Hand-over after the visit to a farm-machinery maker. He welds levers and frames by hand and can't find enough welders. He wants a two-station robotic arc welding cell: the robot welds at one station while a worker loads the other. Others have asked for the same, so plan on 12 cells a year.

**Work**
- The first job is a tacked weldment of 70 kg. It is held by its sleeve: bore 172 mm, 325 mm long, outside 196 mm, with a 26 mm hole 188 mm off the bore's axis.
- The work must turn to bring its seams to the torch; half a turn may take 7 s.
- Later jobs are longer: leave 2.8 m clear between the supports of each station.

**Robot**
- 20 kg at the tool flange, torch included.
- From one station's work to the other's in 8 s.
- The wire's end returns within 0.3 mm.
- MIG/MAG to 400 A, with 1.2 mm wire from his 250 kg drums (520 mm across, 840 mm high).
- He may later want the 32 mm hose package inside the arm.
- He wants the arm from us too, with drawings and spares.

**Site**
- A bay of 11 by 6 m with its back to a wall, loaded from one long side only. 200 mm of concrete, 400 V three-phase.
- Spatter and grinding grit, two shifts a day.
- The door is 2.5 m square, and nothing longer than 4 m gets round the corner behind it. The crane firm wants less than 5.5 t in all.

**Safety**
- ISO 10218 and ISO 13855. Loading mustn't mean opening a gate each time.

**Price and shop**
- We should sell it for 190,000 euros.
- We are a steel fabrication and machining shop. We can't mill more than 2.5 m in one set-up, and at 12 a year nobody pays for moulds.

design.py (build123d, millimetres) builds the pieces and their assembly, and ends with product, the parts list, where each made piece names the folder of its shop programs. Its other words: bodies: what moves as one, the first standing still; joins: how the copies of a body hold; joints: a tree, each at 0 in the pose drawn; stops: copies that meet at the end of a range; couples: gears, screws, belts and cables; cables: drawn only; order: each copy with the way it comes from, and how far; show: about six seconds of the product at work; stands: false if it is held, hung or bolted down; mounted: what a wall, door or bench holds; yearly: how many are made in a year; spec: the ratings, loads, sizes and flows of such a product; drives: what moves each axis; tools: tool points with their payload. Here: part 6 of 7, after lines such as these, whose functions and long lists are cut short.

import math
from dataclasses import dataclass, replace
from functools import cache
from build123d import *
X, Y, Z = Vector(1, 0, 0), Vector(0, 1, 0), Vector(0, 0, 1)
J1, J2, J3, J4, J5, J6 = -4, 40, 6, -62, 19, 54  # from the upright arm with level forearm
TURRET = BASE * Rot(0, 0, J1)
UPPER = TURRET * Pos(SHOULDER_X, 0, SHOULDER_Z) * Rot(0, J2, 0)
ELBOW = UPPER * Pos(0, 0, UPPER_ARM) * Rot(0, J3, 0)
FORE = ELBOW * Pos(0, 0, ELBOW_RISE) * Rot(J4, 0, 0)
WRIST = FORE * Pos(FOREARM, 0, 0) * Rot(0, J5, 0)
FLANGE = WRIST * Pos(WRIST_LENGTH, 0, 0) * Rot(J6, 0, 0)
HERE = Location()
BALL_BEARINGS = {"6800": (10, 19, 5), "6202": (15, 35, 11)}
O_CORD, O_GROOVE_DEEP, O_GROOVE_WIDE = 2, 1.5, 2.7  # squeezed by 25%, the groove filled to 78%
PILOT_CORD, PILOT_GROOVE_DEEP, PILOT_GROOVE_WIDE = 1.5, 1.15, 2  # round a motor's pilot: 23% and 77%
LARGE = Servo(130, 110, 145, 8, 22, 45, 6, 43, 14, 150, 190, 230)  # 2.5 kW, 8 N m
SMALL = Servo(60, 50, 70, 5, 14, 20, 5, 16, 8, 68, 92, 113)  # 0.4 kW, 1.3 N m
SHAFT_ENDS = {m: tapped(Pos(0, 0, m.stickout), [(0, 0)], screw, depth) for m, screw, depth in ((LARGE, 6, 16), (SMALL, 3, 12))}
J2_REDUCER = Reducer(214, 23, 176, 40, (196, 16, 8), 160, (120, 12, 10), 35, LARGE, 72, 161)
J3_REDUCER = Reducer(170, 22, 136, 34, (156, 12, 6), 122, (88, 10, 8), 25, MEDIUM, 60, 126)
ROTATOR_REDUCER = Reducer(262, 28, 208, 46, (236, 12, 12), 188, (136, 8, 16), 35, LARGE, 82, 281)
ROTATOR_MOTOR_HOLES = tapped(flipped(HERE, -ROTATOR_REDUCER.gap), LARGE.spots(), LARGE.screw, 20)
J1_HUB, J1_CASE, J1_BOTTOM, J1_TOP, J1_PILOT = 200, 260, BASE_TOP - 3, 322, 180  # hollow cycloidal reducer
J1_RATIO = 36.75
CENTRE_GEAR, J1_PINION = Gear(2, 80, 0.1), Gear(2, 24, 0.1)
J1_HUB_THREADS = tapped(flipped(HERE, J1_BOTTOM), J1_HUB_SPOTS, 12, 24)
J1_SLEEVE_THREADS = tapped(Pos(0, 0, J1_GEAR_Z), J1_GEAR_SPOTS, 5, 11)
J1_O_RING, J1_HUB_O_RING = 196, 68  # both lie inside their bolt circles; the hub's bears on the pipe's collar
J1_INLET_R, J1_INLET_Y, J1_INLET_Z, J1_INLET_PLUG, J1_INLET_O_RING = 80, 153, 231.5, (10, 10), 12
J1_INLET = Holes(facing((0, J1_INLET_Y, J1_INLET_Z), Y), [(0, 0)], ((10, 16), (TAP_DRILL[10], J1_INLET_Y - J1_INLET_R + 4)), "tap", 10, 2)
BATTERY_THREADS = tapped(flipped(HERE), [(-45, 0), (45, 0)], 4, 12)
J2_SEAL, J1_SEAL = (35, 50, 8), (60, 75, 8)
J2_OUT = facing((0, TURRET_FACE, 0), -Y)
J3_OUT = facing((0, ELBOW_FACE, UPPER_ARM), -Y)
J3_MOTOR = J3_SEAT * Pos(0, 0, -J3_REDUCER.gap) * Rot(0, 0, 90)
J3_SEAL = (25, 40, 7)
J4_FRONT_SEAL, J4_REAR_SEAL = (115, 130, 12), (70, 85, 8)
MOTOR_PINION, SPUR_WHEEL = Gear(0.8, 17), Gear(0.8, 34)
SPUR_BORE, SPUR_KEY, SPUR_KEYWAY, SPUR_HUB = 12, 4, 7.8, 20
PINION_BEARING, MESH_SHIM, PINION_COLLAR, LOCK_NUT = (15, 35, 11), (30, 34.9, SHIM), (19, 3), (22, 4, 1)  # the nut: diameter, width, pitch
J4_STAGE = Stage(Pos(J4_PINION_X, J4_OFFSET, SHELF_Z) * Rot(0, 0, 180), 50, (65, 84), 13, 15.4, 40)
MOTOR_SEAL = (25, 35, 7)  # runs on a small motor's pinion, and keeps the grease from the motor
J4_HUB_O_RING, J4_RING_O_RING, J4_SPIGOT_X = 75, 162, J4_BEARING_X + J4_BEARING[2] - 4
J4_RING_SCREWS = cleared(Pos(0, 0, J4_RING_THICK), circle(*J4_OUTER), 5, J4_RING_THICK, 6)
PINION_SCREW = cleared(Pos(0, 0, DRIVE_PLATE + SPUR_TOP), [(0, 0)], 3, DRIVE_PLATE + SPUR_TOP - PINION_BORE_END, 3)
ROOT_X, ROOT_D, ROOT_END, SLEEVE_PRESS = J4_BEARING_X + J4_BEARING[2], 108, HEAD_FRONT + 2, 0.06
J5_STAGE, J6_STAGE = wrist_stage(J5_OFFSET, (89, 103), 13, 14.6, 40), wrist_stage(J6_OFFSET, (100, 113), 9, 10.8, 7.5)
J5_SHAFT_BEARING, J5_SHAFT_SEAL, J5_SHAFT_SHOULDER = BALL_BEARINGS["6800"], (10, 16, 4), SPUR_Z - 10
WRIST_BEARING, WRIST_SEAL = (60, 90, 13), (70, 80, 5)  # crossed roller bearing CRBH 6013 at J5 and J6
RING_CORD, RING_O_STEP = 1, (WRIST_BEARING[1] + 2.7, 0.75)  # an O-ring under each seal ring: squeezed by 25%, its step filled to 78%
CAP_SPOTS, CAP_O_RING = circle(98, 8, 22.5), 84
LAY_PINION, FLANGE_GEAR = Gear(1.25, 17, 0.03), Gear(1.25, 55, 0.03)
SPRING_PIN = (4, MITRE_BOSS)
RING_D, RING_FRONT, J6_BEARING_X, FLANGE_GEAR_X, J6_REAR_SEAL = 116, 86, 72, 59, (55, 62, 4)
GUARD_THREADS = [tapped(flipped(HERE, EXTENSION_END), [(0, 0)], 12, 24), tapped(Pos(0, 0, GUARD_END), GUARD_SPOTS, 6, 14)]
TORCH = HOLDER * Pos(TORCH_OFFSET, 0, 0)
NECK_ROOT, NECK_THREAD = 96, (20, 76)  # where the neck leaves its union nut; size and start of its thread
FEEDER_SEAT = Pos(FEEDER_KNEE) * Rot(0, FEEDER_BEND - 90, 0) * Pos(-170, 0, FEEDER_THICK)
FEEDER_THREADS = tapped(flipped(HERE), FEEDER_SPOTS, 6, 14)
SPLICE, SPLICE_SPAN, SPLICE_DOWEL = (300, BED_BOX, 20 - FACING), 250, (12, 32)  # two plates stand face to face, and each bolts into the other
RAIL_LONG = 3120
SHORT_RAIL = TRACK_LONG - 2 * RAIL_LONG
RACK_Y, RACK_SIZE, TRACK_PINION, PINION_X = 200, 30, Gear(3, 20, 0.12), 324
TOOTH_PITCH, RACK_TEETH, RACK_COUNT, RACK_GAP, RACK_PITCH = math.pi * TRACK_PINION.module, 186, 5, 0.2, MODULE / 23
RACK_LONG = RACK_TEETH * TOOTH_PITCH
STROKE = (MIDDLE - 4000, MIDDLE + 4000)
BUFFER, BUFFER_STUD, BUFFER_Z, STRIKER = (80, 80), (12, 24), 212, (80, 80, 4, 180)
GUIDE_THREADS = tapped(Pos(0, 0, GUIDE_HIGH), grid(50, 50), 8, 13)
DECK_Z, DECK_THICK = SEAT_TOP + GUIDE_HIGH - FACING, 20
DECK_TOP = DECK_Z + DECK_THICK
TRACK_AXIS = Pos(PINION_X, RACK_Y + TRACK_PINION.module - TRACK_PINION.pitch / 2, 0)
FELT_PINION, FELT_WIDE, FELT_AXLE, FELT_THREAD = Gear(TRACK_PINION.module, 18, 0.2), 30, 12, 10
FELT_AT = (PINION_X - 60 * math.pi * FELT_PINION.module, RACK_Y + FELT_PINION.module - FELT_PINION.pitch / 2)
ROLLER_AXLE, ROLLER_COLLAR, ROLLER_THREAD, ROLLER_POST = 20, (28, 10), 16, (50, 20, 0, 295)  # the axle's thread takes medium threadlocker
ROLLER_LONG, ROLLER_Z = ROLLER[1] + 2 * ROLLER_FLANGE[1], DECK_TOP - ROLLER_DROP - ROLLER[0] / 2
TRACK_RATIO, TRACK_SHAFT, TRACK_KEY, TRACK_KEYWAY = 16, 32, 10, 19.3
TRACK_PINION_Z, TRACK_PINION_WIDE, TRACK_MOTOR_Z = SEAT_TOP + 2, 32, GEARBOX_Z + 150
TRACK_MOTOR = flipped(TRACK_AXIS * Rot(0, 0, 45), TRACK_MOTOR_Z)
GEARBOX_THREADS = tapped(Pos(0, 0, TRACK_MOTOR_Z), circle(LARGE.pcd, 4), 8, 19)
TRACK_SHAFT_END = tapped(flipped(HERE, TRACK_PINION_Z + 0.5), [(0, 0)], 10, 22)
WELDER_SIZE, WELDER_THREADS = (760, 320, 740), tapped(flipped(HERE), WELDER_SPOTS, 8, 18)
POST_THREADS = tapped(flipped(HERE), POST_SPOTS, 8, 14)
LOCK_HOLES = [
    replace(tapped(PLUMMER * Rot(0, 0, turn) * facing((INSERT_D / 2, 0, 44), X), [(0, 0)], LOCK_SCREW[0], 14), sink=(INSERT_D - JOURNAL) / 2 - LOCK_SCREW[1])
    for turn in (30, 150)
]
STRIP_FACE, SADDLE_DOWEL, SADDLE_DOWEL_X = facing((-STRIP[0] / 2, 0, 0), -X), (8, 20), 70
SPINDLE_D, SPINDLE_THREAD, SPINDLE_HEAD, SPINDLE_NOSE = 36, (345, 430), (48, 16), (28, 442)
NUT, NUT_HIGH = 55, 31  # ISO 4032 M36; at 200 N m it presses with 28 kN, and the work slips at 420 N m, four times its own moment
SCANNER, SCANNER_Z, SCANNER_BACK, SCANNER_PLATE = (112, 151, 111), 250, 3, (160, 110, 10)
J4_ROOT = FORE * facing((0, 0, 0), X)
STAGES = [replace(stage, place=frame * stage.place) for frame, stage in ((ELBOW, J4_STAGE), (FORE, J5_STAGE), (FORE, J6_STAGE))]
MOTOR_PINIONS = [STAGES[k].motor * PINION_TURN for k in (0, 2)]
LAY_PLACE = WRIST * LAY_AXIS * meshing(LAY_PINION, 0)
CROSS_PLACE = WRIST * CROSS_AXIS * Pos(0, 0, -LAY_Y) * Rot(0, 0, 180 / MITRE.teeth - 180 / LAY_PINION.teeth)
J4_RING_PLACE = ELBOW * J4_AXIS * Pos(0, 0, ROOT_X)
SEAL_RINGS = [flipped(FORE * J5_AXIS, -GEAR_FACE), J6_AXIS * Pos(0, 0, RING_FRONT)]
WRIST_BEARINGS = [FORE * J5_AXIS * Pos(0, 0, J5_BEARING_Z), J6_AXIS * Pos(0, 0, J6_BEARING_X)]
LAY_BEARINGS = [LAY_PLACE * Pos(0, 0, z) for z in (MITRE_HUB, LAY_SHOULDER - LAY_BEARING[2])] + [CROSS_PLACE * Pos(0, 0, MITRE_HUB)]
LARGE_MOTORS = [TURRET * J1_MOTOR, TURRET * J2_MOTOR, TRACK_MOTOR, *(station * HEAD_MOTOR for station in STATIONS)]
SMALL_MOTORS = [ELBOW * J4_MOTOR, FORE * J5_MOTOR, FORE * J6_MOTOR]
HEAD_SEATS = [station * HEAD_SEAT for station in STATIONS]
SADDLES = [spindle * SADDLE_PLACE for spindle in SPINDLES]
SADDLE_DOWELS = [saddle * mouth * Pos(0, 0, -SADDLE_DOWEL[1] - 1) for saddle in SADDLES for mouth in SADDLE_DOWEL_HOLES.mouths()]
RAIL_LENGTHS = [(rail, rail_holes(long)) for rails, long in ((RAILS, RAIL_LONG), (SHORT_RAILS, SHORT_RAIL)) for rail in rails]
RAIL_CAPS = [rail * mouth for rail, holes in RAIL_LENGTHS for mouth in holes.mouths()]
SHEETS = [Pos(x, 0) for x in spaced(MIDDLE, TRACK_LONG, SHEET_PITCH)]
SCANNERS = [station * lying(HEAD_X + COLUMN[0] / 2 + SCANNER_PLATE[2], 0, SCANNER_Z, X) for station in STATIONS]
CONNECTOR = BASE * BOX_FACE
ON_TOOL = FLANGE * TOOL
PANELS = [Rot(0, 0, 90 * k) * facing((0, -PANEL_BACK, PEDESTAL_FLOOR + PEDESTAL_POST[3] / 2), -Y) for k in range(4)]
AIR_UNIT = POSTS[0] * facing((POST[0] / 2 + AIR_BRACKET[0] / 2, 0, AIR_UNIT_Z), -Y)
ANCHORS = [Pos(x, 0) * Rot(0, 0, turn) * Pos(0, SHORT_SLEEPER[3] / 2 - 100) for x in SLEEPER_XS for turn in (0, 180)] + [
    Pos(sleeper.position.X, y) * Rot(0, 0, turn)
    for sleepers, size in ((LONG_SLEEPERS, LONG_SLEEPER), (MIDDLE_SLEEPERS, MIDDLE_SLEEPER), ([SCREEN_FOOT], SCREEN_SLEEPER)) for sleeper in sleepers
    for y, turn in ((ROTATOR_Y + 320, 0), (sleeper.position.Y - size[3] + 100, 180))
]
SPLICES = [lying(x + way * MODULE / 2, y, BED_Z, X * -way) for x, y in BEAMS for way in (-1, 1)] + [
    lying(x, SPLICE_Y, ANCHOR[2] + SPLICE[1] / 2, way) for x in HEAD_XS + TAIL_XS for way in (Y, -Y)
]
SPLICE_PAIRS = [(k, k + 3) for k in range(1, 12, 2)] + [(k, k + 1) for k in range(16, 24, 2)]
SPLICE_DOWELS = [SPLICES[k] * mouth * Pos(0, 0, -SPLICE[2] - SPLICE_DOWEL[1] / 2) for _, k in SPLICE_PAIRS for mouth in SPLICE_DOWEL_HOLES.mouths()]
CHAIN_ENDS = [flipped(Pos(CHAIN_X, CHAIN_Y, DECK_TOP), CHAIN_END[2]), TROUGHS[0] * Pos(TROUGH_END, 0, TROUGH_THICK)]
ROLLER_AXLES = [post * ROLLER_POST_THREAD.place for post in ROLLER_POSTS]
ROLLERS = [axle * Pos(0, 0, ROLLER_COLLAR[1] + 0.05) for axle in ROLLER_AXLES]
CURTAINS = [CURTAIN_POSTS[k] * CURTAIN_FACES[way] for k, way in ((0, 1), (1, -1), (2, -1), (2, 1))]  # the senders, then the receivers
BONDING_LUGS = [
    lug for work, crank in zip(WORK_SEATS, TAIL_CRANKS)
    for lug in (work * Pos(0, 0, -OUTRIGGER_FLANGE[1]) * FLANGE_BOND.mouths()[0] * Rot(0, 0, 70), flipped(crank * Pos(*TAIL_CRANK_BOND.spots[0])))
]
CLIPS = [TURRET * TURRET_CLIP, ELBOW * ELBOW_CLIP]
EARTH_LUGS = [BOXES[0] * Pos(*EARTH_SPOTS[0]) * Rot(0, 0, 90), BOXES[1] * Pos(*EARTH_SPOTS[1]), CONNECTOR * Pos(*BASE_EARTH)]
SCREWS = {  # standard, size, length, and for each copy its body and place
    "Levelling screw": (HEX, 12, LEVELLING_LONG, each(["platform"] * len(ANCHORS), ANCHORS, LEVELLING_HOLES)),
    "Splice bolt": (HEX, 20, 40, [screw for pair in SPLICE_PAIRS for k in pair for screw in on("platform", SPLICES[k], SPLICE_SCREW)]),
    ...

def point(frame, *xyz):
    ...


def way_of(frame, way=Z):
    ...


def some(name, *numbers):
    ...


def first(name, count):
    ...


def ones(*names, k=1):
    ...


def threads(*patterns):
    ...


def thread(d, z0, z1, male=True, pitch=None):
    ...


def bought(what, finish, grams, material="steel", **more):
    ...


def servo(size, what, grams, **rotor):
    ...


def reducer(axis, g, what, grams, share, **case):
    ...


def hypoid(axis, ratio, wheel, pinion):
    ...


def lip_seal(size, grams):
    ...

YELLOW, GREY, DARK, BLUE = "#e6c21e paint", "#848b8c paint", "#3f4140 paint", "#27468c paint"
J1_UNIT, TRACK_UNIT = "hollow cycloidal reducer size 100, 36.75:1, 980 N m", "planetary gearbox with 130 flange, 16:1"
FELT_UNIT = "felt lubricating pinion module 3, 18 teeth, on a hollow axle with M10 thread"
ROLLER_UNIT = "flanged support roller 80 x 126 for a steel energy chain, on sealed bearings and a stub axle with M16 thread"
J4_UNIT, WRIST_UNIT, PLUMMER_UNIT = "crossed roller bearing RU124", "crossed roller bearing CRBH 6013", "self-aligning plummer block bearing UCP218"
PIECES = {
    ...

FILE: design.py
    **servo(
        "Small", "AC servo motor 0.4 kW 200 V, 1.3 N m, with oil seal, thermal protector, 90 V brake and absolute encoder", 1500, threads=threads(SHAFT_ENDS[SMALL])
    ),
    "J1 reducer hub": bought(J1_UNIT, "steel", 11000, threads=threads(J1_HUB_THREADS)),
    "J1 reducer case": bought(J1_UNIT, "blackened steel", 7500),
    "J1 reducer input": bought(J1_UNIT, "steel", 1500, threads=threads(J1_SLEEVE_THREADS)),
    **reducer("J2", J2_REDUCER, "cycloidal reducer size 125, 161:1, 1225 N m", 13500, 0.225),
    **reducer("J3", J3_REDUCER, "cycloidal reducer size 42, 126:1, 412 N m", 6500, 0.26),
    **reducer("Rotator", ROTATOR_REDUCER, "cycloidal reducer size 200 with motor adapter, 281:1, 1960 N m", 24000, 0.425, threads=threads(ROTATOR_MOTOR_HOLES)),
    **hypoid("J4", J4_STAGE.ratio, 560, 130),
    **hypoid("J5", J5_STAGE.ratio, 150, 160),
    **hypoid("J6", J6_STAGE.ratio, 100, 150),
    "Mitre gear": bought("mitre gear module 1.5, 20 teeth, case-hardened and ground", "steel", 45),
    "Coupling": bought("single-disc servo coupling with clamp hubs, bores 14 with keyway and 10, 4 N m", "aluminium", 35, "aluminium"),
    "Grommet": bought("cable grommet for an 18 mm hole", "black rubber", 2, "rubber NBR"),
    "J4 bearing inner": bought(J4_UNIT, "steel", 1100),
    "J4 bearing outer": bought(J4_UNIT, "steel", 1500),
    "Wrist bearing inner": bought(WRIST_UNIT, "steel", 130),
    "Wrist bearing outer": bought(WRIST_UNIT, "steel", 190),
    **{f"{size} {ring}": {"bought": f"BEARING {size}"} for size in BALL_BEARINGS for ring in ("inner", "outer")},
    **{f"7202 {ring}": bought("angular contact ball bearing 7202 B, universally matched, light preload", "steel", grams) for ring, grams in (("inner", 14), ("outer", 31))},
    "Mesh shim": bought("bearing shim washer 30 x 35 x 0.5", "steel", 1),
    "Mitre shim": bought("shim washer DIN 988 12 x 18 x 0.5", "steel", 0.5),
    "Seat shim": bought("bearing shim washer 32 x 35 x 0.5", "steel", 0.6),
    "Lock nut": bought("bearing lock nut M12 x 1 with locking insert", "steel", 7, threads=thread(SPUR_BORE, 0, LOCK_NUT[1], False, LOCK_NUT[2])),
    **{f"{axis} output washer": {"bought": f"ISO7089 M{g.out_bolts[2]}"} for axis, g in (("J2", J2_REDUCER), ("J3", J3_REDUCER))},  # hardened, 300 HV
    "Slot washer": {"bought": "ISO7089 M10"},
    "Saddle washer": {"bought": "ISO7089 M12"},
    "J1 seal": lip_seal(J1_SEAL, 20),
    "J2 seal": lip_seal(J2_SEAL, 12),
    "J3 seal": lip_seal(J3_SEAL, 8),
    "J4 front seal": lip_seal(J4_FRONT_SEAL, 60),
    "J4 rear seal": lip_seal(J4_REAR_SEAL, 22),
    "Wrist seal": lip_seal(WRIST_SEAL, 8),
    "J6 rear seal": lip_seal(J6_REAR_SEAL, 4),
    "J5 shaft seal": lip_seal(J5_SHAFT_SEAL, 1),
    "Motor seal": lip_seal(MOTOR_SEAL, 5),
    "Seal ring O-ring": {"bought": f"ORING {WRIST_BEARING[1]}x{RING_CORD}"},
    **{f"{name} motor O-ring": {"bought": f"ORING {m.spigot}x{PILOT_CORD}"} for name, m in (("J1", LARGE), ("Small", SMALL))},
    **{
        f"{name} O-ring": {"bought": f"ORING {bore}x{O_CORD}"}
        for name, bore in (
            ("J1 hub", J1_HUB_O_RING), ("J1 case", J1_O_RING), ("J1 inlet", J1_INLET_O_RING), ("J2", J2_REDUCER.spigot + 2), ("J3", J3_REDUCER.spigot + 2),
            ("J2 output", J2_REDUCER.out_o_ring), ("J3 output", J3_REDUCER.out_o_ring), ("J4 hub", J4_HUB_O_RING), ("J4 ring", J4_RING_O_RING), ("Cap", CAP_O_RING)
        )
    },
    **{
        name: {"bought": "ISO2338 {}x{}".format(*size)}
        for name, size in (
            ("Dowel", (4, 12)), ("Seam dowel", (4, 12)), ("Ring dowel", (3, 12)), ("Wheel dowel", (4, 12)), ("J2 dowel", J2_REDUCER.dowel()),
            ("J3 dowel", J3_REDUCER.dowel()), ("Splice dowel", SPLICE_DOWEL), ("Saddle dowel", SADDLE_DOWEL)
        )
    },
    "Mitre pin": bought("slotted spring pin ISO 8752 {}x{}".format(*SPRING_PIN), "blackened steel", 1, "spring steel"),
    "J1 pinion washer": bought("shaft end washer 6.4 x 30 x 3", "zinc steel", 16),
    "Track pinion washer": bought("shaft end washer 10.5 x 40 x 3", "zinc steel", 28),
    "Eyebolt": bought("eyebolt DIN 580 M12", "zinc steel", 180, threads=thread(12, 0, -17)),
    "Socket": bought("keyed circular flange socket, shell 40, 13 contacts of 46 A and 32 of 13 A, 500 V, with cable clamp", "#3c4034 paint", 320, "aluminium"),
    "Encoder socket": bought("keyed circular flange socket, shell 28, 37 signal contacts, with cable clamp", "#3c4034 paint", 130, "aluminium"),
    "Bonding lug": bought("tubular cable lug M10 for 70 mm2", "tin", 45, "copper"),
    "Return switch": bought("welding return changeover: two interlocked 500 A contactors, 24 V, in a steel box IP65", "#c9cbc8 paint", 7000),
    "Chain end": bought("end bracket with strain relief for a steel energy chain 120 x 54, radius 150", "zinc steel", 900),
    "Chain roller": bought(ROLLER_UNIT, "zinc steel", 1700),
    "Chain roller axle": bought(ROLLER_UNIT, "zinc steel", 440, threads=thread(ROLLER_THREAD, 0, -ROLLER_POST[1])),
    "Curtain sender": bought("safety light curtain type 4, 30 mm resolution, 1800 high, 24 V: sender", "#e8b400 paint", 1700, "aluminium"),
    "Curtain receiver": bought("safety light curtain type 4, 30 mm resolution, 1800 high, 24 V: receiver", "#e8b400 paint", 1700, "aluminium"),
    "Scanner": bought("safety laser scanner type 3, 275 degrees, two 5.5 m protective fields, 24 V, with back plate", "#e8b400 paint", 1400, "aluminium"),
    "Harness clip": bought("cushioned cable clamp DIN 3016, 26 x 15", "zinc steel", 18),
    "Earth lug": bought("earth ring terminal M6 for 10 mm2, with serrated washer", "tin", 4, "copper"),
    "Battery box": bought("encoder backup battery box with lid and fuse, four C cells, 6 V", "black plastic", 380, "ABS", threads=threads(BATTERY_THREADS)),
    "Collision guard": bought("torch collision guard with normally closed switch, 24 V", "#6f7478 paint", 900, "aluminium", threads=threads(*GUARD_THREADS)),
    "Torch": bought("liquid-cooled MIG/MAG robot torch 500 A, handle", "black plastic", 1100, "PA6-GF30", threads=thread(*NECK_THREAD, NECK_ROOT, False)),
    "Torch neck": bought("swan neck 22 degrees with gas nozzle and contact tip 1.2", "nickel", 380, "copper", threads=thread(*NECK_THREAD, NECK_ROOT)),
    "Terminal box": bought("steel terminal box IP65 with keyed plugs", "#c9cbc8 paint", 2600),
    "Wire feeder": bought("four-roll robot wire feeder, 42 V 150 W, with gas valve", "#c42a2a paint", 6000, "aluminium", threads=threads(FEEDER_THREADS)),
    "Welder": bought("MIG/MAG power source 400 A with water cooler, 400 V", "#b8322c paint", 75000, threads=threads(WELDER_THREADS)),
    "Wire drum": bought("drum of 1.2 mm welding wire, 250 kg", "#cfc4c4 paint", 262000, "card"),
    "Drum hood": bought("pay-off hood for a 520 mm wire drum", "#a8947c plastic", 1800, "PC"),
    "Hood ring": bought("lever-lock clamp ring for a 520 mm drum", "zinc steel", 550, flexible=True),
    "Torch cleaner": bought("pneumatic torch cleaner with sprayer and wire cutter, 24 V", BLUE, 14000, threads=threads(POST_THREADS)),
    "Air unit": bought("compressed air filter-regulator with gauge and oiler, G1/4, 10 bar, with wall bracket", "aluminium", 520, "aluminium"),
    "Operator panel": bought("push-button station with two-channel emergency stop, 24 V", "#d8d4c4 paint", 1800, threads=threads(POST_THREADS)),
    "Rail": bought(f"profile rail size 35, {RAIL_LONG} long, ends ground and numbered for butting", "steel", 19500),
    "Short rail": bought(f"profile rail size 35, {SHORT_RAIL} long, ends ground and numbered for butting", "steel", 17000),
    "Rail cap": bought("brass cap for a size 35 profile rail", "brass", 4, "brass"),
    "Guide block": bought("high ball guide block size 35 with metal scrapers and grease fitting", "steel", 1450, threads=threads(GUIDE_THREADS)),
    "Lubricator": bought("grease pump with five metered outlets and a 400 ml cartridge, 24 V", "black plastic", 1500, "PA6-GF30"),
    "Felt pinion": bought(FELT_UNIT, "#d9d2bd felt", 25, "felt"),
    "Felt pinion axle": bought(FELT_UNIT, "zinc steel", 70, threads=thread(FELT_THREAD, DECK_Z, DECK_TOP)),
    "Rack": bought(f"hardened rack module 3, 30 x 30, {RACK_TEETH} teeth, {RACK_LONG:.0f} long, ends cut for joining, drilled to order", "blackened steel", 10700),
    "Buffer": bought("cellular polyurethane crane buffer 80 x 80 with M12 stud", "black rubber", 400, "TPU", threads=thread(BUFFER_STUD[0], 0, BUFFER_STUD[1])),
    "Gearbox case": bought(TRACK_UNIT, "#30343a paint", 5200, threads=threads(GEARBOX_THREADS)),
    "Gearbox output": bought(TRACK_UNIT, "steel", 2400, threads=threads(TRACK_SHAFT_END)),
    "Gearbox input": bought(TRACK_UNIT, "steel", 500),
    "Plummer housing": bought(PLUMMER_UNIT, DARK, 8700, "cast iron"),
    "Plummer insert": bought(PLUMMER_UNIT, "steel", 4400, threads=threads(*LOCK_HOLES)),
    "Plummer shim": bought("laminated shim pack for UCP218", "steel", 750),
    "Earth brush": bought("rotary welding earth contact 500 A, on an insulating foot", "copper", 2500, "copper"),
    "Clamp nut": bought("hexagon nut M36, ISO 4032", "zinc steel", 390, threads=thread(SPINDLE_D, 0, NUT_HIGH, False)),
    "Work": bought("tacked weldment from the fitting shop", "#4a342e paint", 70000, prop=True),
    **{name: {"bought": f"{standard} M{size}x{length}"} for name, (standard, size, length, _) in SCREWS.items()},
}


def stators(size, *numbers):
    return [f"{size} {part}-{k}" for k in numbers for part in ("stator", "brake", "encoder")]


def round_pinion(k):
    return some("7202 outer", k, k + 3) + some("Mesh shim", k, k + 3)


def of_stage(k, piece):
    return f"J4 {piece}-1" if k == 1 else f"Wrist {piece}-{k - 1}"


def on_pinion(k):
    return [f"J{k + 3} hypoid pinion-1", of_stage(k, "preload sleeve"), *ones("Spur wheel", "Lock nut", k=k), *some("7202 inner", k, k + 3)]


BODIES = {
    "platform": [],
    "carriage": [
        *first("Guide block", 4), *first("Pedestal post", 4), *first("Pedestal strip", 8), *first("Pedestal panel", 4), *first("Drum chock", 4),
        *some("Earth lug", 1, 3), *stators("Large", 2), *first("Slot washer", 4),
        *ones(
            "Deck", "Striker", "Gearbox case", "Pedestal foot", "Pedestal top", "Wire drum", "Drum hood", "Welder", "Post", "Post plate", "Torch cleaner",
            "Air bracket", "Air unit", "Terminal box", "Hood ring", "Chain driver", "Chain end", "Gearbox plate", "Jack block", "Lubricator", "Felt pinion axle"
        ),
        *ones("Base", "J1 stop", "Connector plate", "Socket", "Encoder socket", "Battery box", "Cable pipe", "J1 reducer hub", "J1 hub O-ring", "J1 inlet O-ring"),
    ],
    "track pinion": ones("Gearbox output", "Track pinion", "Track pinion washer"),
    "track rotor": ["Large rotor-2", "Gearbox input-1"],
    "felt pinion": ones("Felt pinion"),
    **{f"chain roller {k + 1}": [f"Chain roller-{k + 1}"] for k in range(len(ROLLERS))},
    "turret": [
        *ones(
            "Turret", "Turret cover", "Eyebolt", "J1 reducer case", "J1 case O-ring", "J1 motor O-ring", "J1 seal", "Harness clip", "J2 reducer case",
            "J2 O-ring", "J2 seal", "J1 stop pin", "J2 stop"
        ),
        *stators("Large", 1), *stators("Shoulder", 1)
    ],
    "J1 centre gear": ones("J1 reducer input", "Centre gear"),
    "J1 rotor": ones("Large rotor", "J1 pinion", "J1 pinion washer"),
    "J2 rotor": ["Shoulder rotor-1", "J2 reducer input-1"],
    "upper arm": [
        *ones("Upper arm", "Harness shield", "J2 reducer carrier", "J3 reducer carrier", "J2 dowel", "J3 dowel", "J2 output O-ring", "J3 output O-ring"),
        *first("Harness block", 2), *first("J2 output washer", J2_REDUCER.out_bolts[1]), *first("J3 output washer", J3_REDUCER.out_bolts[1])
    ],

    "elbow": [
        *ones("Elbow housing", "Elbow cover", "Feeder bracket", "Wire feeder", "J3 reducer case", "J3 O-ring", "J3 seal"), *stators("Medium", 1), *stators("Small", 1),
        *ones("J4 plate", "J4 bearing outer", "J4 ring", "J4 front seal", "J4 rear seal", "Small motor O-ring", "J4 spacer"), *round_pinion(1), *first("Dowel", 2),
        *ones("J4 ring O-ring", "Motor seal"), "Harness clip-2",
    ],
    "J3 rotor": ones("Medium rotor", "J3 reducer input"),
    "J4 rotor": ones("Small rotor", "Motor pinion"),
    "J4 pinion": on_pinion(1),
    "forearm": [
        *ones(
            "Forearm", "Forearm lid", "J4 hub", "J4 bearing inner", "J4 hypoid wheel", "J5 bracket", "Grommet", "Wrist plate", "Gear case", "J5 cap",
            "Cap O-ring", "Wrist bearing outer", "Seal ring", "Seal ring O-ring", "Wrist seal", "J4 sleeve", "J4 wheel shim", "J4 hub O-ring"
        ),
        *stators("Small", 2, 3), *round_pinion(2), *round_pinion(3), *ones("6800 outer", "J5 shaft seal"), *ones("Small motor O-ring", "Motor seal", k=2),
        *first("Seam dowel", 4), *some("Dowel", 5, 6), *first("Wrist spacer", 2),
    ],
    "J5 rotor": ["Small rotor-2", "Coupling-1", "J5 shaft-1", "6800 inner-1"],
    "J5 pinion": on_pinion(2),
    "J6 rotor": ["Small rotor-3", "Motor pinion-2"],
    "J6 pinion": on_pinion(3),
    "wrist": [
        *ones("Wrist hub", "Wrist ring", "J5 hypoid wheel", "Wrist bearing inner", "Lay spacer", "J6 rear seal", "J5 sleeve", "J5 wheel shim"), "6800 outer-2",
        *ones("Wrist bearing outer", "Seal ring", "Seal ring O-ring", "Wrist seal", k=2), *first("6202 outer", 3), *first("Seat shim", 4), *first("Ring dowel", 2),
        *first("Wheel dowel", 2)
    ],
    "J6 cross shaft": [*ones("Cross shaft", "J6 hypoid wheel", "J6 wheel shim"), *ones("Mitre gear", "Mitre pin", "Mitre shim", "6800 inner", k=2), "6202 inner-3"],
    "J6 lay shaft": [*ones("Lay shaft", "Mitre gear", "Mitre pin", "Mitre shim"), *some("6202 inner", 1, 2)],
    "flange": [
        *ones("Tool flange", "Flange gear", "Adapter", "Extension", "Collision guard", "Torch holder", "Torch", "Torch neck"), "Wrist bearing inner-2", *some("Dowel", 3, 4)
    ],
}
for k in (1, 2):
    BODIES[f"rotator {k}"] = [
        *ones(
            "Rotator reducer carrier", "Head hub", "Head crank", "Tail crank", "Journal", "Plummer insert", "Fixture beam", "Saddle face", "Saddle top", "Outrigger",
            "Outrigger fin", "Outrigger flange", "Clamp spindle", "Work spigot", "Work guide", "Locating pin", "Work", "Clamp bar", "Clamp sleeve", "Clamp nut", k=k
        ),
        *(copy for name in ("Beam end", "Hole strip", "Outrigger rib", "Saddle dowel", "Bonding lug") for copy in some(name, 2 * k - 1, 2 * k)),
        *first("Saddle washer", 4 * k)[-4:],
    ]
    BODIES[f"rotator {k} rotor"] = [f"Large rotor-{2 + k}", f"Rotator reducer input-{k}"]
for name, (*_, copies) in SCREWS.items():
    for k, (body, _) in enumerate(copies):
        BODIES[body].append(f"{name}-{k + 1}")


def joined(how, *pairs):
    return [[a, b, how] for a, b in pairs]


FRAME_SLEEPERS = first("Long sleeper", 2) + first("Middle sleeper", 2) + ones("Screen sleeper")  # under the two heads, the two tails and the screen
FRAME_MATES = some("Short sleeper", 1, 8, 4, 5)
SCREEN_POSTS = [*first("Screen post", 2), "Curtain post-3"]


def twice(copies):
    return [copy for copy in copies for _ in range(2)]


JOINS = [
    *joined(  # MAG fillet welds
        "weld",
        *zip(first("Anchor plate", len(ANCHORS)), twice(first("Short sleeper", 8) + FRAME_SLEEPERS)),
        *((beam, sleeper) for k in (1, 3, 5, 7) for beam in some("Bed beam", k, k + 1) for sleeper in some("Short sleeper", k, k + 1)),
        *zip(first("Rail seat", 4) + first("Rack seat", 4), some("Bed beam", 1, 3, 5, 7, 2, 4, 6, 8)),
        *zip(first("Splice plate", len(SPLICES)), twice(first("Bed beam", 8)) + [sleeper for pair in zip(FRAME_MATES, FRAME_SLEEPERS) for sleeper in pair]),
        *zip(first("Chain arm", 6), some("Short sleeper", 5, 6, 7, 8, 3, 4)),
        *zip(first("Roller post", 3), some("Chain arm", 5, 6, 1)),
        *zip(first("Chain arm", 4), twice(first("Chain trough", 2))),
        *zip(first("Box plate", 2), first("Middle sleeper", 2)),
        *zip(first("Column plate", 4), FRAME_SLEEPERS),
        *zip(first("Column", 4), first("Column plate", 4)),
        *zip(first("Column", 4), some("Column plate", 5, 6) + first("Tail cap", 2)),
        *zip(first("Head plate", 2) + first("Packer", 2), some("Column plate", 5, 6) + first("Tail cap", 2)),
        *zip(twice(first("Stop plate", 2)), some("Bed beam", 1, 2, 7, 8)),
        *((piece, "Deck-1") for piece in ["Striker-1", "Jack block-1", "Chain driver-1", *first("Drum chock", 4)]),
        *zip(first("Scanner plate", 2), first("Column", 2)),
        *zip(first("Gusset", 4), some("Head plate", 1, 1, 2, 2)),
        *zip(first("Gusset", 4), some("Column plate", 5, 5, 6, 6)),
        *zip(first("Post", 3), ["Deck-1", *first("Long sleeper", 2)]),
        *zip(first("Curtain post", 2), first("Long sleeper", 2)),
        *zip(first("Post", 3), first("Post plate", 3)),
        *((post, "Screen sleeper-1") for post in SCREEN_POSTS),
        *((post, other) for k in (0, 1) for post in SCREEN_POSTS[k:k + 2] for other in [f"Screen sheet-{k + 1}", *first("Screen rail", 6)[3 * k:3 * k + 3]]),
        *(pair for name in ("Work spigot", "Work guide") for pair in zip(first(name, 2), first("Clamp spindle", 2))),
        *((post, other) for post in first("Pedestal post", 4) for other in ones("Pedestal foot", "Pedestal top")),
        *zip(first("Pedestal strip", 8), some("Pedestal post", 3, 4, 4, 1, 1, 2, 2, 3)),
        ones("Air bracket", "Post"),
        *(pair for name in ("Saddle face", "Outrigger") for pair in zip(first("Outrigger rib", 4), twice(first(name, 2)))),
        *zip(first("Beam end", 4) + first("Hole strip", 4), some("Fixture beam", 1, 1, 2, 2) * 2),
        *(
            ones(a, b, k=k)
            for k in (1, 2)
            for a,
            b in (
                ("Journal", "Tail crank"), ("Saddle top", "Saddle face"), ("Outrigger", "Saddle face"), ("Outrigger", "Outrigger flange"),
                ("Outrigger fin", "Outrigger"), ("Outrigger fin", "Outrigger flange"), ("Clamp spindle", "Outrigger flange"), ("Clamp sleeve", "Clamp bar")
            )
        ),
    ),
    *joined(  # press and shrink fits
        "press",
        *(
            ones(a, b)
            for a,
            b in (
                ("J1 seal", "Turret"), ("J2 seal", "Turret"), ("J3 seal", "Elbow housing"), ("J4 rear seal", "Elbow housing"), ("J4 front seal", "J4 ring"),
                ("J6 rear seal", "Wrist ring"), ("J5 shaft seal", "Wrist plate"), ("Flange gear", "Tool flange"), ("J4 sleeve", "Forearm"),
                ("J5 sleeve", "Wrist hub"), ("Cable pipe", "Base"), ("J1 stop pin", "Turret"), ("J2 dowel", "J2 reducer carrier"), ("J3 dowel", "J3 reducer carrier")
            )
        ),
        *zip(first("Wrist seal", 2), first("Seal ring", 2)),
        *zip(first("Wrist bearing inner", 2), ones("Wrist hub", "Tool flange")),
        *zip(first("Motor seal", 2), ones("J4 plate", "Wrist plate")),
        *zip(some("7202 inner", 4, 5, 6), ones("J4 hypoid pinion", "J5 hypoid pinion", "J6 hypoid pinion")),
        ones("6800 inner", "J5 shaft"), *zip(first("6800 outer", 2), ones("Wrist plate", "Wrist hub")),
        *zip(first("6202 inner", 3), ones("Lay shaft", "Lay shaft", "Cross shaft")),
        *zip(first("Rail cap", len(RAIL_CAPS)), (rail for rail, (_, holes) in zip(first("Rail", 4) + first("Short rail", 2), RAIL_LENGTHS) for _ in holes.spots)),
        *zip(first("Locating pin", 2), first("Outrigger flange", 2)),
        *zip(first("Saddle dowel", 4), first("Hole strip", 4)),
        *zip(first("Splice dowel", len(SPLICE_DOWELS)), twice(f"Splice plate-{k + 1}" for _, k in SPLICE_PAIRS)),
        *zip(first("Mitre pin", 2), ones("Lay shaft", "Cross shaft")),
        *zip(
            first("Dowel", 6) + first("Seam dowel", 4) + first("Ring dowel", 2),
            ones("J4 plate", "J4 plate", "Extension", "Tool flange", "Forearm", "Forearm", *["Wrist plate"] * 4, "Wrist hub", "Wrist hub")
        ),
        *((dowel, "Wrist hub-1") for dowel in first("Wheel dowel", 2)),
    ),
    *joined("clamp", ("Coupling-1", "Small rotor-2"), ("Coupling-1", "J5 shaft-1"), ("Torch holder-1", "Torch-1")),
    *joined("clamp", ones("Hood ring", "Drum hood"), ones("Hood ring", "Wire drum")),
    *joined("rests", ("Wire drum-1", "Deck-1")),
]


def hinge(name, parent, place, way=Z, moves=None, limits=None, drawn_at=0):
    span = {"range": [limit - drawn_at for limit in limits]} if limits else {}
    return {"name": name, "type": "hinge", "on": parent, "moves": moves or name, "at": point(place), "axis": way_of(place, way), **span}


RETRACTED = {"J2": -70}  # the arm draws back from the work before it passes the screen or swings its torch round
JOINTS = [
    {"name": "track", "type": "slide", "on": "platform", "moves": "carriage", "at": [0, 0, DECK_Z], "axis": [1, 0, 0], "range": list(STROKE), "after": RETRACTED},
    hinge("J1", "carriage", TURRET * Pos(0, 0, J1_TOP - 40), Z, "turret", (-170, 170), J1),
    hinge("J2", "turret", UPPER * J2_OUT, -Z, "upper arm", (-100, 160), J2),
    hinge("J3", "upper arm", UPPER * J3_OUT, -Z, "elbow", (-273, 185), J3),
    hinge("J4", "elbow", J4_ROOT * Pos(0, 0, ROOT_X - 11), Z, "forearm", (-200, 200), J4),
    hinge("J5", "forearm", WRIST_BEARINGS[0], -Z, "wrist", (-180, 180), J5),
    hinge("J6", "wrist", WRIST_BEARINGS[1], Z, "flange", (-450, 450), J6) | {"after": RETRACTED},
    *(hinge(f"rotator {k + 1}", "platform", place, limits=(-180, 180)) for k, place in enumerate(HEAD_SEATS)),
    *(hinge(f"rotator {k + 1} rotor", "platform", place) for k, place in enumerate(LARGE_MOTORS[3:])),
    hinge("track pinion", "carriage", TRACK_AXIS * Pos(0, 0, DECK_TOP)),
    hinge("track rotor", "carriage", TRACK_MOTOR, -Z),
    hinge("felt pinion", "carriage", Pos(*FELT_AT, TRACK_PINION_Z + FELT_WIDE / 2)),
    *(hinge(f"chain roller {k + 1}", "platform", roller * Pos(0, 0, ROLLER_LONG / 2)) for k, roller in enumerate(ROLLERS)),
    hinge("J1 centre gear", "turret", TURRET * Pos(0, 0, J1_TOP - 20)),
    hinge("J1 rotor", "turret", LARGE_MOTORS[0], -Z),
    hinge("J2 rotor", "turret", LARGE_MOTORS[1], -Z),
    hinge("J3 rotor", "elbow", ELBOW * J3_MOTOR, -Z),
    *(hinge(f"{axis} pinion", parent, stage.place) for axis, parent, stage in zip(("J4", "J5", "J6"), ("elbow", "forearm", "forearm"), STAGES)),
    *(hinge(f"{axis} rotor", parent, motor) for axis, parent, motor in zip(("J4", "J5", "J6"), ("elbow", "forearm", "forearm"), SMALL_MOTORS)),
    hinge("J6 lay shaft", "wrist", LAY_BEARINGS[0]),
    hinge("J6 cross shaft", "wrist", LAY_BEARINGS[2]),
]


def couple(follows, drive, ratio, follower, driver, **unit):
    return {"follows": follows, "drive": drive, "ratio": ratio, "between": [follower, driver], **unit}


SPUR_RATIO = SPUR_WHEEL.teeth / MOTOR_PINION.teeth
COUPLES = [
    couple("track pinion", "track", 360 / (math.pi * TRACK_PINION.pitch), "Track pinion-1", "Rack-2"),  # each pinion runs on over all five lengths
    couple("felt pinion", "track", 360 / (math.pi * FELT_PINION.pitch), "Felt pinion-1", "Rack-2"),
    couple("track rotor", "track pinion", TRACK_RATIO, "Gearbox input-1", "Gearbox output-1", unit=True),
    couple("J1 centre gear", "J1", J1_RATIO, "J1 reducer input-1", "J1 reducer hub-1", unit=True),
    couple("J1 rotor", "J1 centre gear", -CENTRE_GEAR.teeth / J1_PINION.teeth, "J1 pinion-1", "Centre gear-1"),
    couple("J2 rotor", "J2", J2_REDUCER.ratio, "J2 reducer input-1", "J2 reducer carrier-1", unit=True),
    couple("J3 rotor", "J3", -J3_REDUCER.ratio, "J3 reducer input-1", "J3 reducer carrier-1", unit=True),
    couple("J4 pinion", "J4", J4_STAGE.ratio, "J4 hypoid pinion-1", "J4 hypoid wheel-1", unit=True),
    couple("J4 rotor", "J4 pinion", -SPUR_RATIO, "Motor pinion-1", "Spur wheel-1"),
    couple("J5 pinion", "J5", J5_STAGE.ratio, "J5 hypoid pinion-1", "J5 hypoid wheel-1", unit=True),
    couple("J5 rotor", "J5 pinion", -SPUR_RATIO, "J5 shaft-1", "Spur wheel-2"),
    couple("J6 lay shaft", "J6", -FLANGE_GEAR.teeth / LAY_PINION.teeth, "Lay shaft-1", "Flange gear-1"),
    couple("J6 cross shaft", "J6 lay shaft", -1, "Mitre gear-2", "Mitre gear-1"),
    # The J6 wheel is coaxial with J5, so its pinion also turns when the wrist tilts
    couple("J6 pinion", "J6 cross shaft", J6_STAGE.ratio, "J6 hypoid pinion-1", "J6 hypoid wheel-1", unit=True),
    couple("J6 rotor", "J6 pinion", -SPUR_RATIO, "Motor pinion-2", "Spur wheel-3"),
    *(couple(f"rotator {k} rotor", f"rotator {k}", ROTATOR_REDUCER.ratio, *ones("Rotator reducer input", "Rotator reducer carrier", k=k), unit=True) for k in (1, 2)),
]


def drive(joint, size, k, rated, peak, speed, **more):
    return {"joint": joint, "by": ones(f"{size} stator", f"{size} rotor", k=k), "rated": rated, "peak": peak, "speed": speed, "brake": True, **more}


# Rated: the motor's torque x the ratio x 0.8 to 0.85 for a cycloidal stage, x 0.6 for a hypoid one, and no more than the gearing bears
# (the track's gearbox, J2's reducer, J6's mitre pair). J2's peak is the controller's limit, which its lugs are made for.
# The wrist's peaks are the controller's limits, twice the 44, 44 and 22 N m that a load may ask.
# No motor turns faster than 4800 rpm.
DRIVES = [
    drive("track", "Large", 2, 3000, 8000, 800),
    drive("J1", "Large", 1, 780, 2300, 195),
    drive("J2", "Shoulder", 1, 1220, 2690, 175),
    drive("J3", "Medium", 1, 400, 1000, 180),
    drive("J4", "Small", 1, 60, 88, 360),
    drive("J5", "Small", 2, 60, 88, 360),
    drive("J6", "Small", 3, 22, 44, 550, **{"with": "J5"}),
    drive("rotator 1", "Large", 3, 1790, 4500, 36),
    drive("rotator 2", "Large", 4, 1790, 4500, 36),
]


# ---------------------------------------------------------------- order of assembly
def put(copies, frame=HERE, way=Z, travel=60):
    """One step; a bare name stands for its first copy."""
    copies = [copies] if isinstance(copies, str) else copies
    return {"put": [c if c[0] == "@" or c.rpartition("-")[2].isdigit() else f"{c}-1" for c in copies], "from": way_of(frame, way), "travel": travel}


def start(copies):
    return {"put": put(copies)["put"]}


def group(name, *steps):
    return {"group": name, "steps": list(steps)}


def tighten(name, k=0, of=1, count=None, well=0):
    """Drives the k-th of several like sets of a screw; well is how much further it has to come."""
    _, _, length, copies = SCREWS[name]
    size = len(copies) // of
    numbers = range(k * size, k * size + (count or size))
    return put(some(name, *(n + 1 for n in numbers)), copies[numbers[0]][1], Z, length + 2 + well)


def sideways(copy, place, middle, travel):
    """A copy that stands round a middle comes in from the side, and then goes home along its axis."""
    outward = Vector(*tuple((middle.inverse() * place).position)[:2]).normalized() * 120
    return {"put": [copy], "path": [way_of(place, Z * travel), way_of(middle, outward)]}


def slip_in(name, middle, well=0, k=0, of=1):
    """The k-th of several like sets of a screw, one by one from the side."""
    _, _, length, copies = SCREWS[name]
    size = len(copies) // of
    return [sideways(f"{name}-{n + 1}", copies[n][1], middle, length + 2 + well) for n in range(k * size, (k + 1) * size)]


def plugs(*numbers):
    return [tighten("Grease plug", n - 1, len(SCREWS["Grease plug"][3])) for n in numbers]


def motor(size, k):
    return ones(*(f"{size} {part}" for part in ("stator", "rotor", "brake", "encoder")), k=k)


def gearing(axis, k=1):
    return ones(*(f"{axis} reducer {part}" for part in ("case", "carrier", "input")), k=k)


def rings(name, k=1):
    return ones(f"{name} inner", f"{name} outer", k=k)


def pinion_shaft(k):
    """A hypoid pinion: its bearings, their spacers, the spur wheel and the lock nut all go on from its tail."""
    axis, place, deep = f"J{k + 3}", STAGES[k - 1].place, STAGES[k - 1].deep
    return group(
        f"{axis} pinion", start(f"{axis} hypoid pinion"), put(rings("7202", k + 3), place, -Z, deep + 18),
        put([of_stage(k, "preload sleeve"), of_stage(k, "spacer")], place, -Z, deep + 8), put(rings("7202", k), place, -Z, 30),
        put(f"Spur wheel-{k}", place, -Z, 18), put(f"Lock nut-{k}", place, -Z, 8)
    )


def motor_with_pinion(axis, motor_k, k):
    return group(
        f"{axis} motor", start(motor("Small", motor_k)), put(f"Small motor O-ring-{k}", MOTOR_PINIONS[k - 1], Z, 24),
        put(f"Motor pinion-{k}", MOTOR_PINIONS[k - 1], Z, 20), tighten("Pinion screw", k - 1, 2, well=PINION_SCREW.sink)
    )


def sealed_ring(k):
    return group(f"seal ring {k}", start(f"Seal ring-{k}"), put(f"Wrist seal-{k}", SEAL_RINGS[k - 1], Z, 8), put(f"Seal ring O-ring-{k}", SEAL_RINGS[k - 1], -Z, 4))


WRIST_STEPS = [
    group(
        "lay shaft", start("Lay shaft"), put(rings("6202", 2), LAY_PLACE, -Z, 45), put("Lay spacer", LAY_PLACE, -Z, 40),
        put(rings("6202", 1), LAY_PLACE, -Z, 30), put("Mitre shim-1", LAY_PLACE, -Z, 18), put("Mitre gear-1", LAY_PLACE, -Z, 18), put("Mitre pin-1", LAY_PLACE, X, 22)
    ),
    group(
        "cross shaft", start("Cross shaft"), put(rings("6202", 3), CROSS_PLACE, -Z, 60),
        put("Mitre shim-2", CROSS_PLACE, -Z, 48), put("Mitre gear-2", CROSS_PLACE, -Z, 48), put("Mitre pin-2", CROSS_PLACE, X, 22)
    ),
    sealed_ring(1), sealed_ring(2), pinion_shaft(2), pinion_shaft(3), motor_with_pinion("J6", 3, 2),
    group(
        "flange", start("Tool flange"), put("Dowel-4", WRIST, X, 10), put("@seal ring 2", WRIST, -X, 45), put(rings("Wrist bearing", 2), WRIST, -X, 36),
        put("Flange gear", WRIST, -X, 22)
    ),
    group(
        "wrist", start("Wrist ring"), put("J6 rear seal", WRIST, X, 36),
        group(
            "wrist hub", start("Wrist hub"), put("J5 sleeve", WRIST, -Y, 22), put(rings("6800", 2), WRIST, -Y, 60), put("Seat shim-1", WRIST, X, 30),
            put("@lay shaft", WRIST, X, 50), put("Seat shim-2", WRIST, X, 24), put(first("Ring dowel", 2), WRIST, X, 10), put(first("Wheel dowel", 2), WRIST, -Y, 12)
        ),
        put("@wrist hub", WRIST, -X, 24), tighten("Wrist ring screw"), put("@flange", WRIST, X, 40), tighten("Seal ring screw", 1, 2),
    ),
    group(
        "wrist plate", start("Wrist plate"), put(some("Seam dowel", 1, 2), FORE, -X, 10), put(some("Seam dowel", 3, 4), FORE, X, 10), put("J5 shaft seal", FORE, -X, 8),
        put("Motor seal-2", FORE, -X, 14), group("J5 shaft", start("J5 shaft"), put(rings("6800"), FORE, -X, 160)), put("@J5 shaft", FORE, X, 180),
    ),
    group(
        "wrist unit", start("Gear case"), put(rings("Wrist bearing", 1), FORE, Y, 20), put("@seal ring 1", FORE, Y, 10), tighten("Seal ring screw", 0, 2),
        put("@wrist", FORE, Y, 25), put("Seat shim-3", FORE, -Y, 50), put("@cross shaft", FORE, -Y, 95), put("Seat shim-4", FORE, -Y, 40),
        put("J5 wheel shim", FORE, -Y, 40), put("J5 hypoid wheel", FORE, -Y, 40), tighten("J5 wheel screw"),
        put("J6 wheel shim", FORE, -Y, 20), put("J6 hypoid wheel", FORE, -Y, 20), tighten("J6 wheel screw"),
        put(some("Mesh shim", 5, 6), FORE, -X, 80), put("@J5 pinion", FORE, -X, 120), put("@J6 pinion", FORE, -X, 120), put(some("Mesh shim", 2, 3), FORE, -X, 20),
        put("@wrist plate", FORE, -X, 24), tighten("Plate screw"), put("@J6 motor", FORE, -X, 42), tighten("Small motor screw", 2, 3),
        group("cap", start("J5 cap"), put("Cap O-ring", FORE, Y, 6), *plugs(6, 7)), put("@cap", FORE, -Y, 10), tighten("Cap screw"),
    ),
]
FOREARM_STEPS = [
    group("J4 ring", start("J4 ring"), put("J4 front seal", FORE, -X, 18), put("J4 ring O-ring", FORE, -X, 6)),
    group(
        "J5 motor", start("J5 bracket"), put("Grommet", FORE, -X, 18), put(motor("Small", 2), FORE, -X, 25), tighten("Small motor screw", 1, 3),
        put("Coupling", FORE, X, 28)
    ),
    group(
        "forearm", start("Forearm"), put("J4 sleeve", FORE, -X, 28), put("@J4 ring", FORE, -X, 28), put(rings("J4 bearing"), FORE, -X, 10),
        group("J4 hub", start("J4 hub"), put("J4 hub O-ring", FORE, X, 5)), put("@J4 hub", FORE, -X, 22), tighten("J4 hub screw"),
        put("J4 wheel shim", FORE, -X, 55), put("J4 hypoid wheel", FORE, -X, 55), tighten("J4 wheel screw"), put(some("Dowel", 5, 6), FORE, -Y, 10),
        put("@J5 motor", FORE, -Y, 75), tighten("Bracket screw"),
    ),
    pinion_shaft(1), motor_with_pinion("J4", 1, 1),
    group("J3 reducer", start(gearing("J3")), put("J3 O-ring", ELBOW, Y, 60), put("J3 dowel", ELBOW, -Y, 12), put("J3 output O-ring", ELBOW, -Y, 6)),
    group("J4 plate", start("J4 plate"), put(first("Dowel", 2), ELBOW, Z, 10), put("Motor seal-1", ELBOW, -Z, 14)),
    group(
        "guard", start("Adapter"), put("Extension", FLANGE, X, 10), tighten("Extension screw"), put("Dowel-3", FLANGE, X, 10),
        put("Collision guard", FLANGE, X, 10), tighten("Guard screw", well=160)
    ),
    group(
        "elbow", start("Elbow housing"), put("J3 seal", ELBOW, -Y, 50), put("@J3 reducer", ELBOW, -Y, 60), tighten("J3 case screw"),
        put(motor("Medium", 1), ELBOW, Y, 105), tighten("J3 motor screw"),
        put("J4 rear seal", ELBOW, -X, 12), put("@forearm", ELBOW, X, 200), *slip_in("J4 ring screw", J4_RING_PLACE, J4_RING_SCREWS.sink),
        put("Mesh shim-4", ELBOW, -Z, 55), put("@J4 pinion", ELBOW, -Z, 90), put("Mesh shim-1", ELBOW, -Z, 20), put("@J4 plate", ELBOW, -Z, 18),
        tighten("J4 plate screw", well=20), put("@J4 motor", ELBOW, -Z, 42), tighten("Small motor screw", 0, 3),
        *plugs(3, 4, 5),
        put("@wrist unit", FORE, X, 150), tighten("Seam screw", 0, 2), tighten("Seam screw", 1, 2),
        put("@guard", FLANGE, X, 10), tighten("Adapter screw"), put("Torch holder", FLANGE, X, 20), tighten("Holder screw", 0, 4, 3),
        put("Torch", ON_TOOL * TORCH, -Z, 100), tighten("Holder screw", 3, 4), put("Torch neck", ON_TOOL * TORCH, Z, 25),
    ),
]
ARM_STEPS = [
    group(
        "J1 reducer", start(ones("J1 reducer case", "J1 reducer hub", "J1 reducer input")), put("J1 case O-ring", travel=40),
        put(["J1 hub O-ring", "J1 inlet O-ring"], way=-Z, travel=6), put("Centre gear", travel=10), tighten("Centre gear screw")
    ),
    group(
        "connector plate", start("Connector plate"), put(["Socket", "Encoder socket"], CONNECTOR, Z, 50), tighten("Socket screw"), tighten("Encoder socket screw"),
        put("Battery box", CONNECTOR, Z, 10), tighten("Battery screw")
    ),
    group(
        "base", start("Base"), put("Cable pipe", travel=26), put("J1 stop", travel=10), tighten("J1 stop screw"), put("@connector plate", CONNECTOR, Z, 44),
        tighten("Connector screw"), tighten("J1 inlet plug", well=J1_INLET.sink)
    ),
    group(
        "J1 motor", start(motor("Large", 1)), put("J1 motor O-ring", way=-Z, travel=50), put("J1 pinion", way=-Z, travel=45),
        put("J1 pinion washer", way=-Z, travel=6), tighten("J1 pinion screw")
    ),
    group("J2 reducer", start(gearing("J2")), put("J2 O-ring", TURRET, Y, 72), put("J2 dowel", TURRET, -Y, 14), put("J2 output O-ring", TURRET, -Y, 6)),
    group(
        "arm", start("Turret"), put("J1 stop pin", way=-Z, travel=45), tighten("Stop pin screw", well=100), put("J2 stop", TURRET, -Y, 10), tighten("Stop screw"),
        put("J1 seal", way=-Z), put("@J1 reducer", way=-Z, travel=48), tighten("J1 case screw"), put("@base", way=-Z, travel=155), tighten("J1 hub screw"),
        *plugs(1, 2), put("Eyebolt", travel=20),
    ),
    put("@arm", travel=100), tighten("Foot screw", well=60),
    put("@J1 motor"), tighten("Large motor screw", 0, 5), put("J2 seal", TURRET, -Y), put("@J2 reducer", TURRET, -Y, 72), tighten("J2 case screw"),
    put(motor("Shoulder", 1), TURRET, Y, 90), tighten("Large motor screw", 1, 5),
    put("Upper arm", UPPER, -Y, 30), put(first("J2 output washer", J2_REDUCER.out_bolts[1]), UPPER, -Y, 10), tighten("J2 output screw"),
    put("@elbow", UPPER, Y, 14), put(first("J3 output washer", J3_REDUCER.out_bolts[1]), UPPER, -Y, 10), tighten("J3 output screw"), *plugs(8, 9),
    *(step for k, clip in enumerate(CLIPS) for step in (put(f"Harness clip-{k + 1}", clip, Z, 20), tighten("Clip screw", k, 2))),  # the harness is laid in now
    put(first("Harness block", 2), UPPER, -Y, 10), tighten("Block screw"), put("Harness shield", UPPER, -Y, 45), *(tighten("Shield screw", k, 4) for k in range(4)),
    put("Turret cover", TURRET, Y, 220), *(tighten("Turret cover screw", k, 3) for k in range(3)),
    put("Elbow cover", ELBOW, Y, 130), tighten("Elbow cover screw"), put("Forearm lid", FORE, -Y, 20), tighten("Lid screw"),
    put("Feeder bracket", ELBOW, -X, 10), tighten("Feeder bracket screw"), put("Wire feeder", ELBOW * FEEDER_SEAT, Z, 20), tighten("Feeder screw"),
]


def module_steps(k):
    """A track module is welded, and then its lanes and splice plates are milled."""
    pair, splices = (2 * k - 1, 2 * k), range(4 * k - 3, 4 * k + 1)
    frame_splices = [17 + 2 * n for n, mate in enumerate(FRAME_MATES) if mate in some("Short sleeper", *pair)]
    return group(
        f"module {k}", start(f"Bed beam-{pair[0]}"), put(some("Short sleeper", *pair), way=-Z), put(f"Bed beam-{pair[1]}"), put(some("Anchor plate", *splices), way=-Z),
        put(some("Splice plate", *splices[::2]), way=-X), put(some("Splice plate", *splices[1::2]), way=X), put(some("Splice plate", *frame_splices), way=-Y),
        put(ones("Rail seat", "Rack seat", k=k)), *[put(f"Stop plate-{1 + (k > 1)}", travel=200)] * (k in (1, 4)),
        *[put(some("Chain arm", 5, 6), way=Y, travel=90), put(first("Roller post", 2))] * (k == 2),
        *[put(some("Chain arm", 2 * k - 5, 2 * k - 4), way=Y, travel=90), *[put("Roller post-3")] * (k == 3), put(f"Chain trough-{k - 2}")] * (k > 2),
    )


def frame_steps(k):
    """A column on its sleeper: the two heads, then the two tails."""
    head = [
        put(f"Column plate-{4 + k}"), put(f"Head plate-{k}"), put(some("Gusset", 2 * k - 1, 2 * k)), put([f"Curtain post-{k}", f"Post-{k + 1}"]), put(f"Post plate-{k + 1}"),
        put(f"Scanner plate-{k}", SCANNERS[(k - 1) % 2], Z, 10)
    ]
    tail = [put(ones("Tail cap", "Box plate", k=k - 2)), put(f"Packer-{k - 2}")]
    return group(
        f"frame {k}", start(FRAME_SLEEPERS[k - 1]), put(some("Anchor plate", 15 + 2 * k, 16 + 2 * k), way=-Z), put(f"Splice plate-{16 + 2 * k}", way=Y),
        put(f"Column plate-{k}"), put(f"Column-{k}"), *(head if k < 3 else tail)
    )


PLATFORM_STEPS = [
    *(module_steps(k) for k in range(1, 5)), *(frame_steps(k) for k in range(1, 5)),
    group(
        "screen", start("Screen sleeper"), put(some("Anchor plate", 25, 26), way=-Z), put(SCREEN_POSTS), put(first("Screen rail", 6), way=-X, travel=80),
        put(first("Screen sheet", 2), way=-X)
    ),
    start("@module 1"), *(put(f"@module {k}", way=X) for k in (2, 3, 4)), *(put(f"@frame {k}", way=-Y) for k in range(1, 5)), put("@screen"), tighten("Levelling screw"),
    *(tighten("Splice bolt", k, 2 * len(SPLICE_PAIRS)) for k in range(2 * len(SPLICE_PAIRS))),
    *(put(some("Splice dowel", 2 * n + 1, 2 * n + 2), SPLICES[k], Z, 36) for n, (_, k) in enumerate(SPLICE_PAIRS)),
    put(some("Rail", 1, 2)), put(some("Rail", 3, 4)), put(first("Short rail", 2)), tighten("Rail screw"), put(first("Rail cap", len(RAIL_CAPS)), travel=6),
    *(step for k in (2, 1, 3, 0, 4) for step in (put(f"Rack-{k + 1}"), tighten("Rack screw", k, RACK_COUNT))),  # from the middle outward, each to the gauge
    put(first("Rail guard", len(SHEETS)), way=-Y), tighten("Track guard screw", 0, 3), put(first("Rack hood", len(SHEETS))), tighten("Track guard screw", 1, 3),
    put(some("Guide block", 1, 4), way=X, travel=5900), put(some("Guide block", 2, 3), way=-X, travel=2700),
    put("Buffer-1", way=X, travel=30), put("Buffer-2", way=-X, travel=30),
    group(
        "pedestal", start("Pedestal foot"), put(first("Pedestal post", 4)), put(first("Pedestal strip", 8), travel=520), put("Pedestal top"),
        *(step for k, panel in enumerate(PANELS) for step in (put(f"Pedestal panel-{k + 1}", panel), tighten("Panel screw", k, 4)))
    ),
    group(
        "deck", start("Deck"), put("Striker", way=-Z), put(first("Drum chock", 4)), put("Post-1"), put("Post plate-1"), put("Air bracket", way=X),
        put("Chain driver"), put("Jack block"), put("Gearbox plate"), put(first("Slot washer", 4), travel=10), tighten("Slot screw"), tighten("Jack screw"),
        put(ones("Gearbox case", "Gearbox output", "Gearbox input"), travel=90), tighten("Gearbox screw"), put(["Felt pinion axle", "Felt pinion"], way=-Z, travel=24),
        put("Track pinion", way=-Z, travel=36), put("Track pinion washer", way=-Z, travel=6), tighten("Track pinion screw"), put(motor("Large", 2)),
        tighten("Large motor screw", 2, 5),
        put("Welder"), tighten("Welder screw"),
    ),
    {"put": ["@deck"], "path": [[0, 0, 3], [0, -11, 0], [0, 0, 200]]}, tighten("Guide screw", well=40),  # the pinion goes in under the hood, and its mesh is set
    *({"put": [f"Rack guard-{k}"], "path": [[0, -75, 0], [along, 0, 0], [0, 0, 200]]} for k, along in ((2, -200), (3, 1100))),  # these go under the deck
    put(some("Rack guard", 1, *range(4, len(SHEETS) + 1)), way=-Y, travel=75), tighten("Track guard screw", 2, 3),
    put("Lubricator"), tighten("Lubricator screw"), put("@pedestal"), tighten("Pedestal bolt"),
]


def station_steps(k):
    head, saddle, pair = HEAD_SEATS[k - 1], SADDLES[k - 1], (2 * k - 1, 2 * k)
    return [
        put(gearing("Rotator", k), head, Z, 90), tighten("Rotator case screw", k - 1, 2, well=40), put(motor("Large", 2 + k), head, -Z, 50),
        tighten("Large motor screw", 2 + k, 5),
        put(f"Head hub-{k}", head, Z, 20), put(f"Head crank-{k}", head, Z, 20), tighten("Crank screw", k - 1, 2),
        group(f"tail {k}", start(f"Tail crank-{k}"), put(f"Journal-{k}", head, Z, 30), put(ones("Plummer housing", "Plummer insert", k=k), head, Z, 150)),
        put(f"Plummer shim-{k}"), put(f"@tail {k}"), tighten("Plummer bolt", k - 1, 2), put(f"Earth brush-{k}", head, Z, 20), tighten("Brush screw", k - 1, 2),
        group(
            f"beam {k}", start(f"Fixture beam-{k}"), put(f"Beam end-{pair[0]}", head, -Z, 20), put(f"Beam end-{pair[1]}", head, Z, 20),
            put(some("Hole strip", *pair), saddle, Z, 40)
        ),
        put(f"@beam {k}", travel=260), *(tighten(screw, n - 1, 4) for screw in ("Beam bolt", "Insert set screw") for n in pair),
        group(
            f"outrigger {k}", start(f"Outrigger flange-{k}"), put(f"Clamp spindle-{k}", saddle, -Z, 470), put(f"Work spigot-{k}", saddle, Z, 450),
            put(f"Work guide-{k}", saddle, Z, 250),
            put(f"Outrigger-{k}", saddle, -Z, 20), put(f"Saddle face-{k}", saddle, -Z, 20), put(f"Saddle top-{k}", saddle, -Z, 20),
            put(some("Outrigger rib", *pair), saddle, Z, 20), put(f"Outrigger fin-{k}", saddle, Y, 20), put(f"Locating pin-{k}", saddle, Z, 20)
        ),
        put(f"@outrigger {k}", saddle, Y, 180), put(first("Saddle washer", 4 * k)[-4:], saddle, Z, 10), *slip_in("Saddle bolt", saddle, k=k - 1, of=2),
        *(sideways(f"Saddle dowel-{n}", SADDLE_DOWELS[n - 1], saddle, 24) for n in pair),
        *(step for n in pair for step in (put(f"Bonding lug-{n}", BONDING_LUGS[n - 1], Z, 10), tighten("Bonding screw", n - 1, 4))),
        put(f"Work-{k}", saddle, Z, 480),
        group(f"clamp {k}", start(f"Clamp bar-{k}"), put(f"Clamp sleeve-{k}", saddle, Z, 10)), put(f"@clamp {k}", saddle, Z, 120), put(f"Clamp nut-{k}", saddle, Z, 65),
    ]

ORDER = [
    *PLATFORM_STEPS, *station_steps(1), *station_steps(2), *WRIST_STEPS, *FOREARM_STEPS, *ARM_STEPS,
    put("Wire drum"), put("Drum hood"), {"put": ["Hood ring-1"], "in_place": "opened"}, put(["Torch cleaner", *first("Operator panel", 2)]), tighten("Post screw"),
    put("Air unit", AIR_UNIT, Z, 10), tighten("Air unit screw"),
    put([*first("Terminal box", 2), "Return switch"]), tighten("Box screw"),
    *(step for k, place in enumerate(CHAIN_ENDS) for step in (put(f"Chain end-{k + 1}", place, Z, 90), tighten("Chain screw", k, 2, well=40))),
    *(put(ones("Chain roller axle", "Chain roller", k=k + 1), axle, Z, 24) for k, axle in enumerate(ROLLER_AXLES)),
    *(step for k, lug in enumerate(EARTH_LUGS) for step in (put(f"Earth lug-{k + 1}", lug, Z, 10), tighten("Earth screw", k, 3))),
    *(
        step for k, curtain in enumerate(first("Curtain sender", 2) + first("Curtain receiver", 2))
        for step in (put(curtain, CURTAINS[k], Z, 10), tighten("Curtain screw", k, 4))
    ),
    *(step for k, place in enumerate(SCANNERS) for step in (put(f"Scanner-{k + 1}", place, Z, 10), tighten("Scanner screw", k, 2, well=SCANNER[2]))),
]
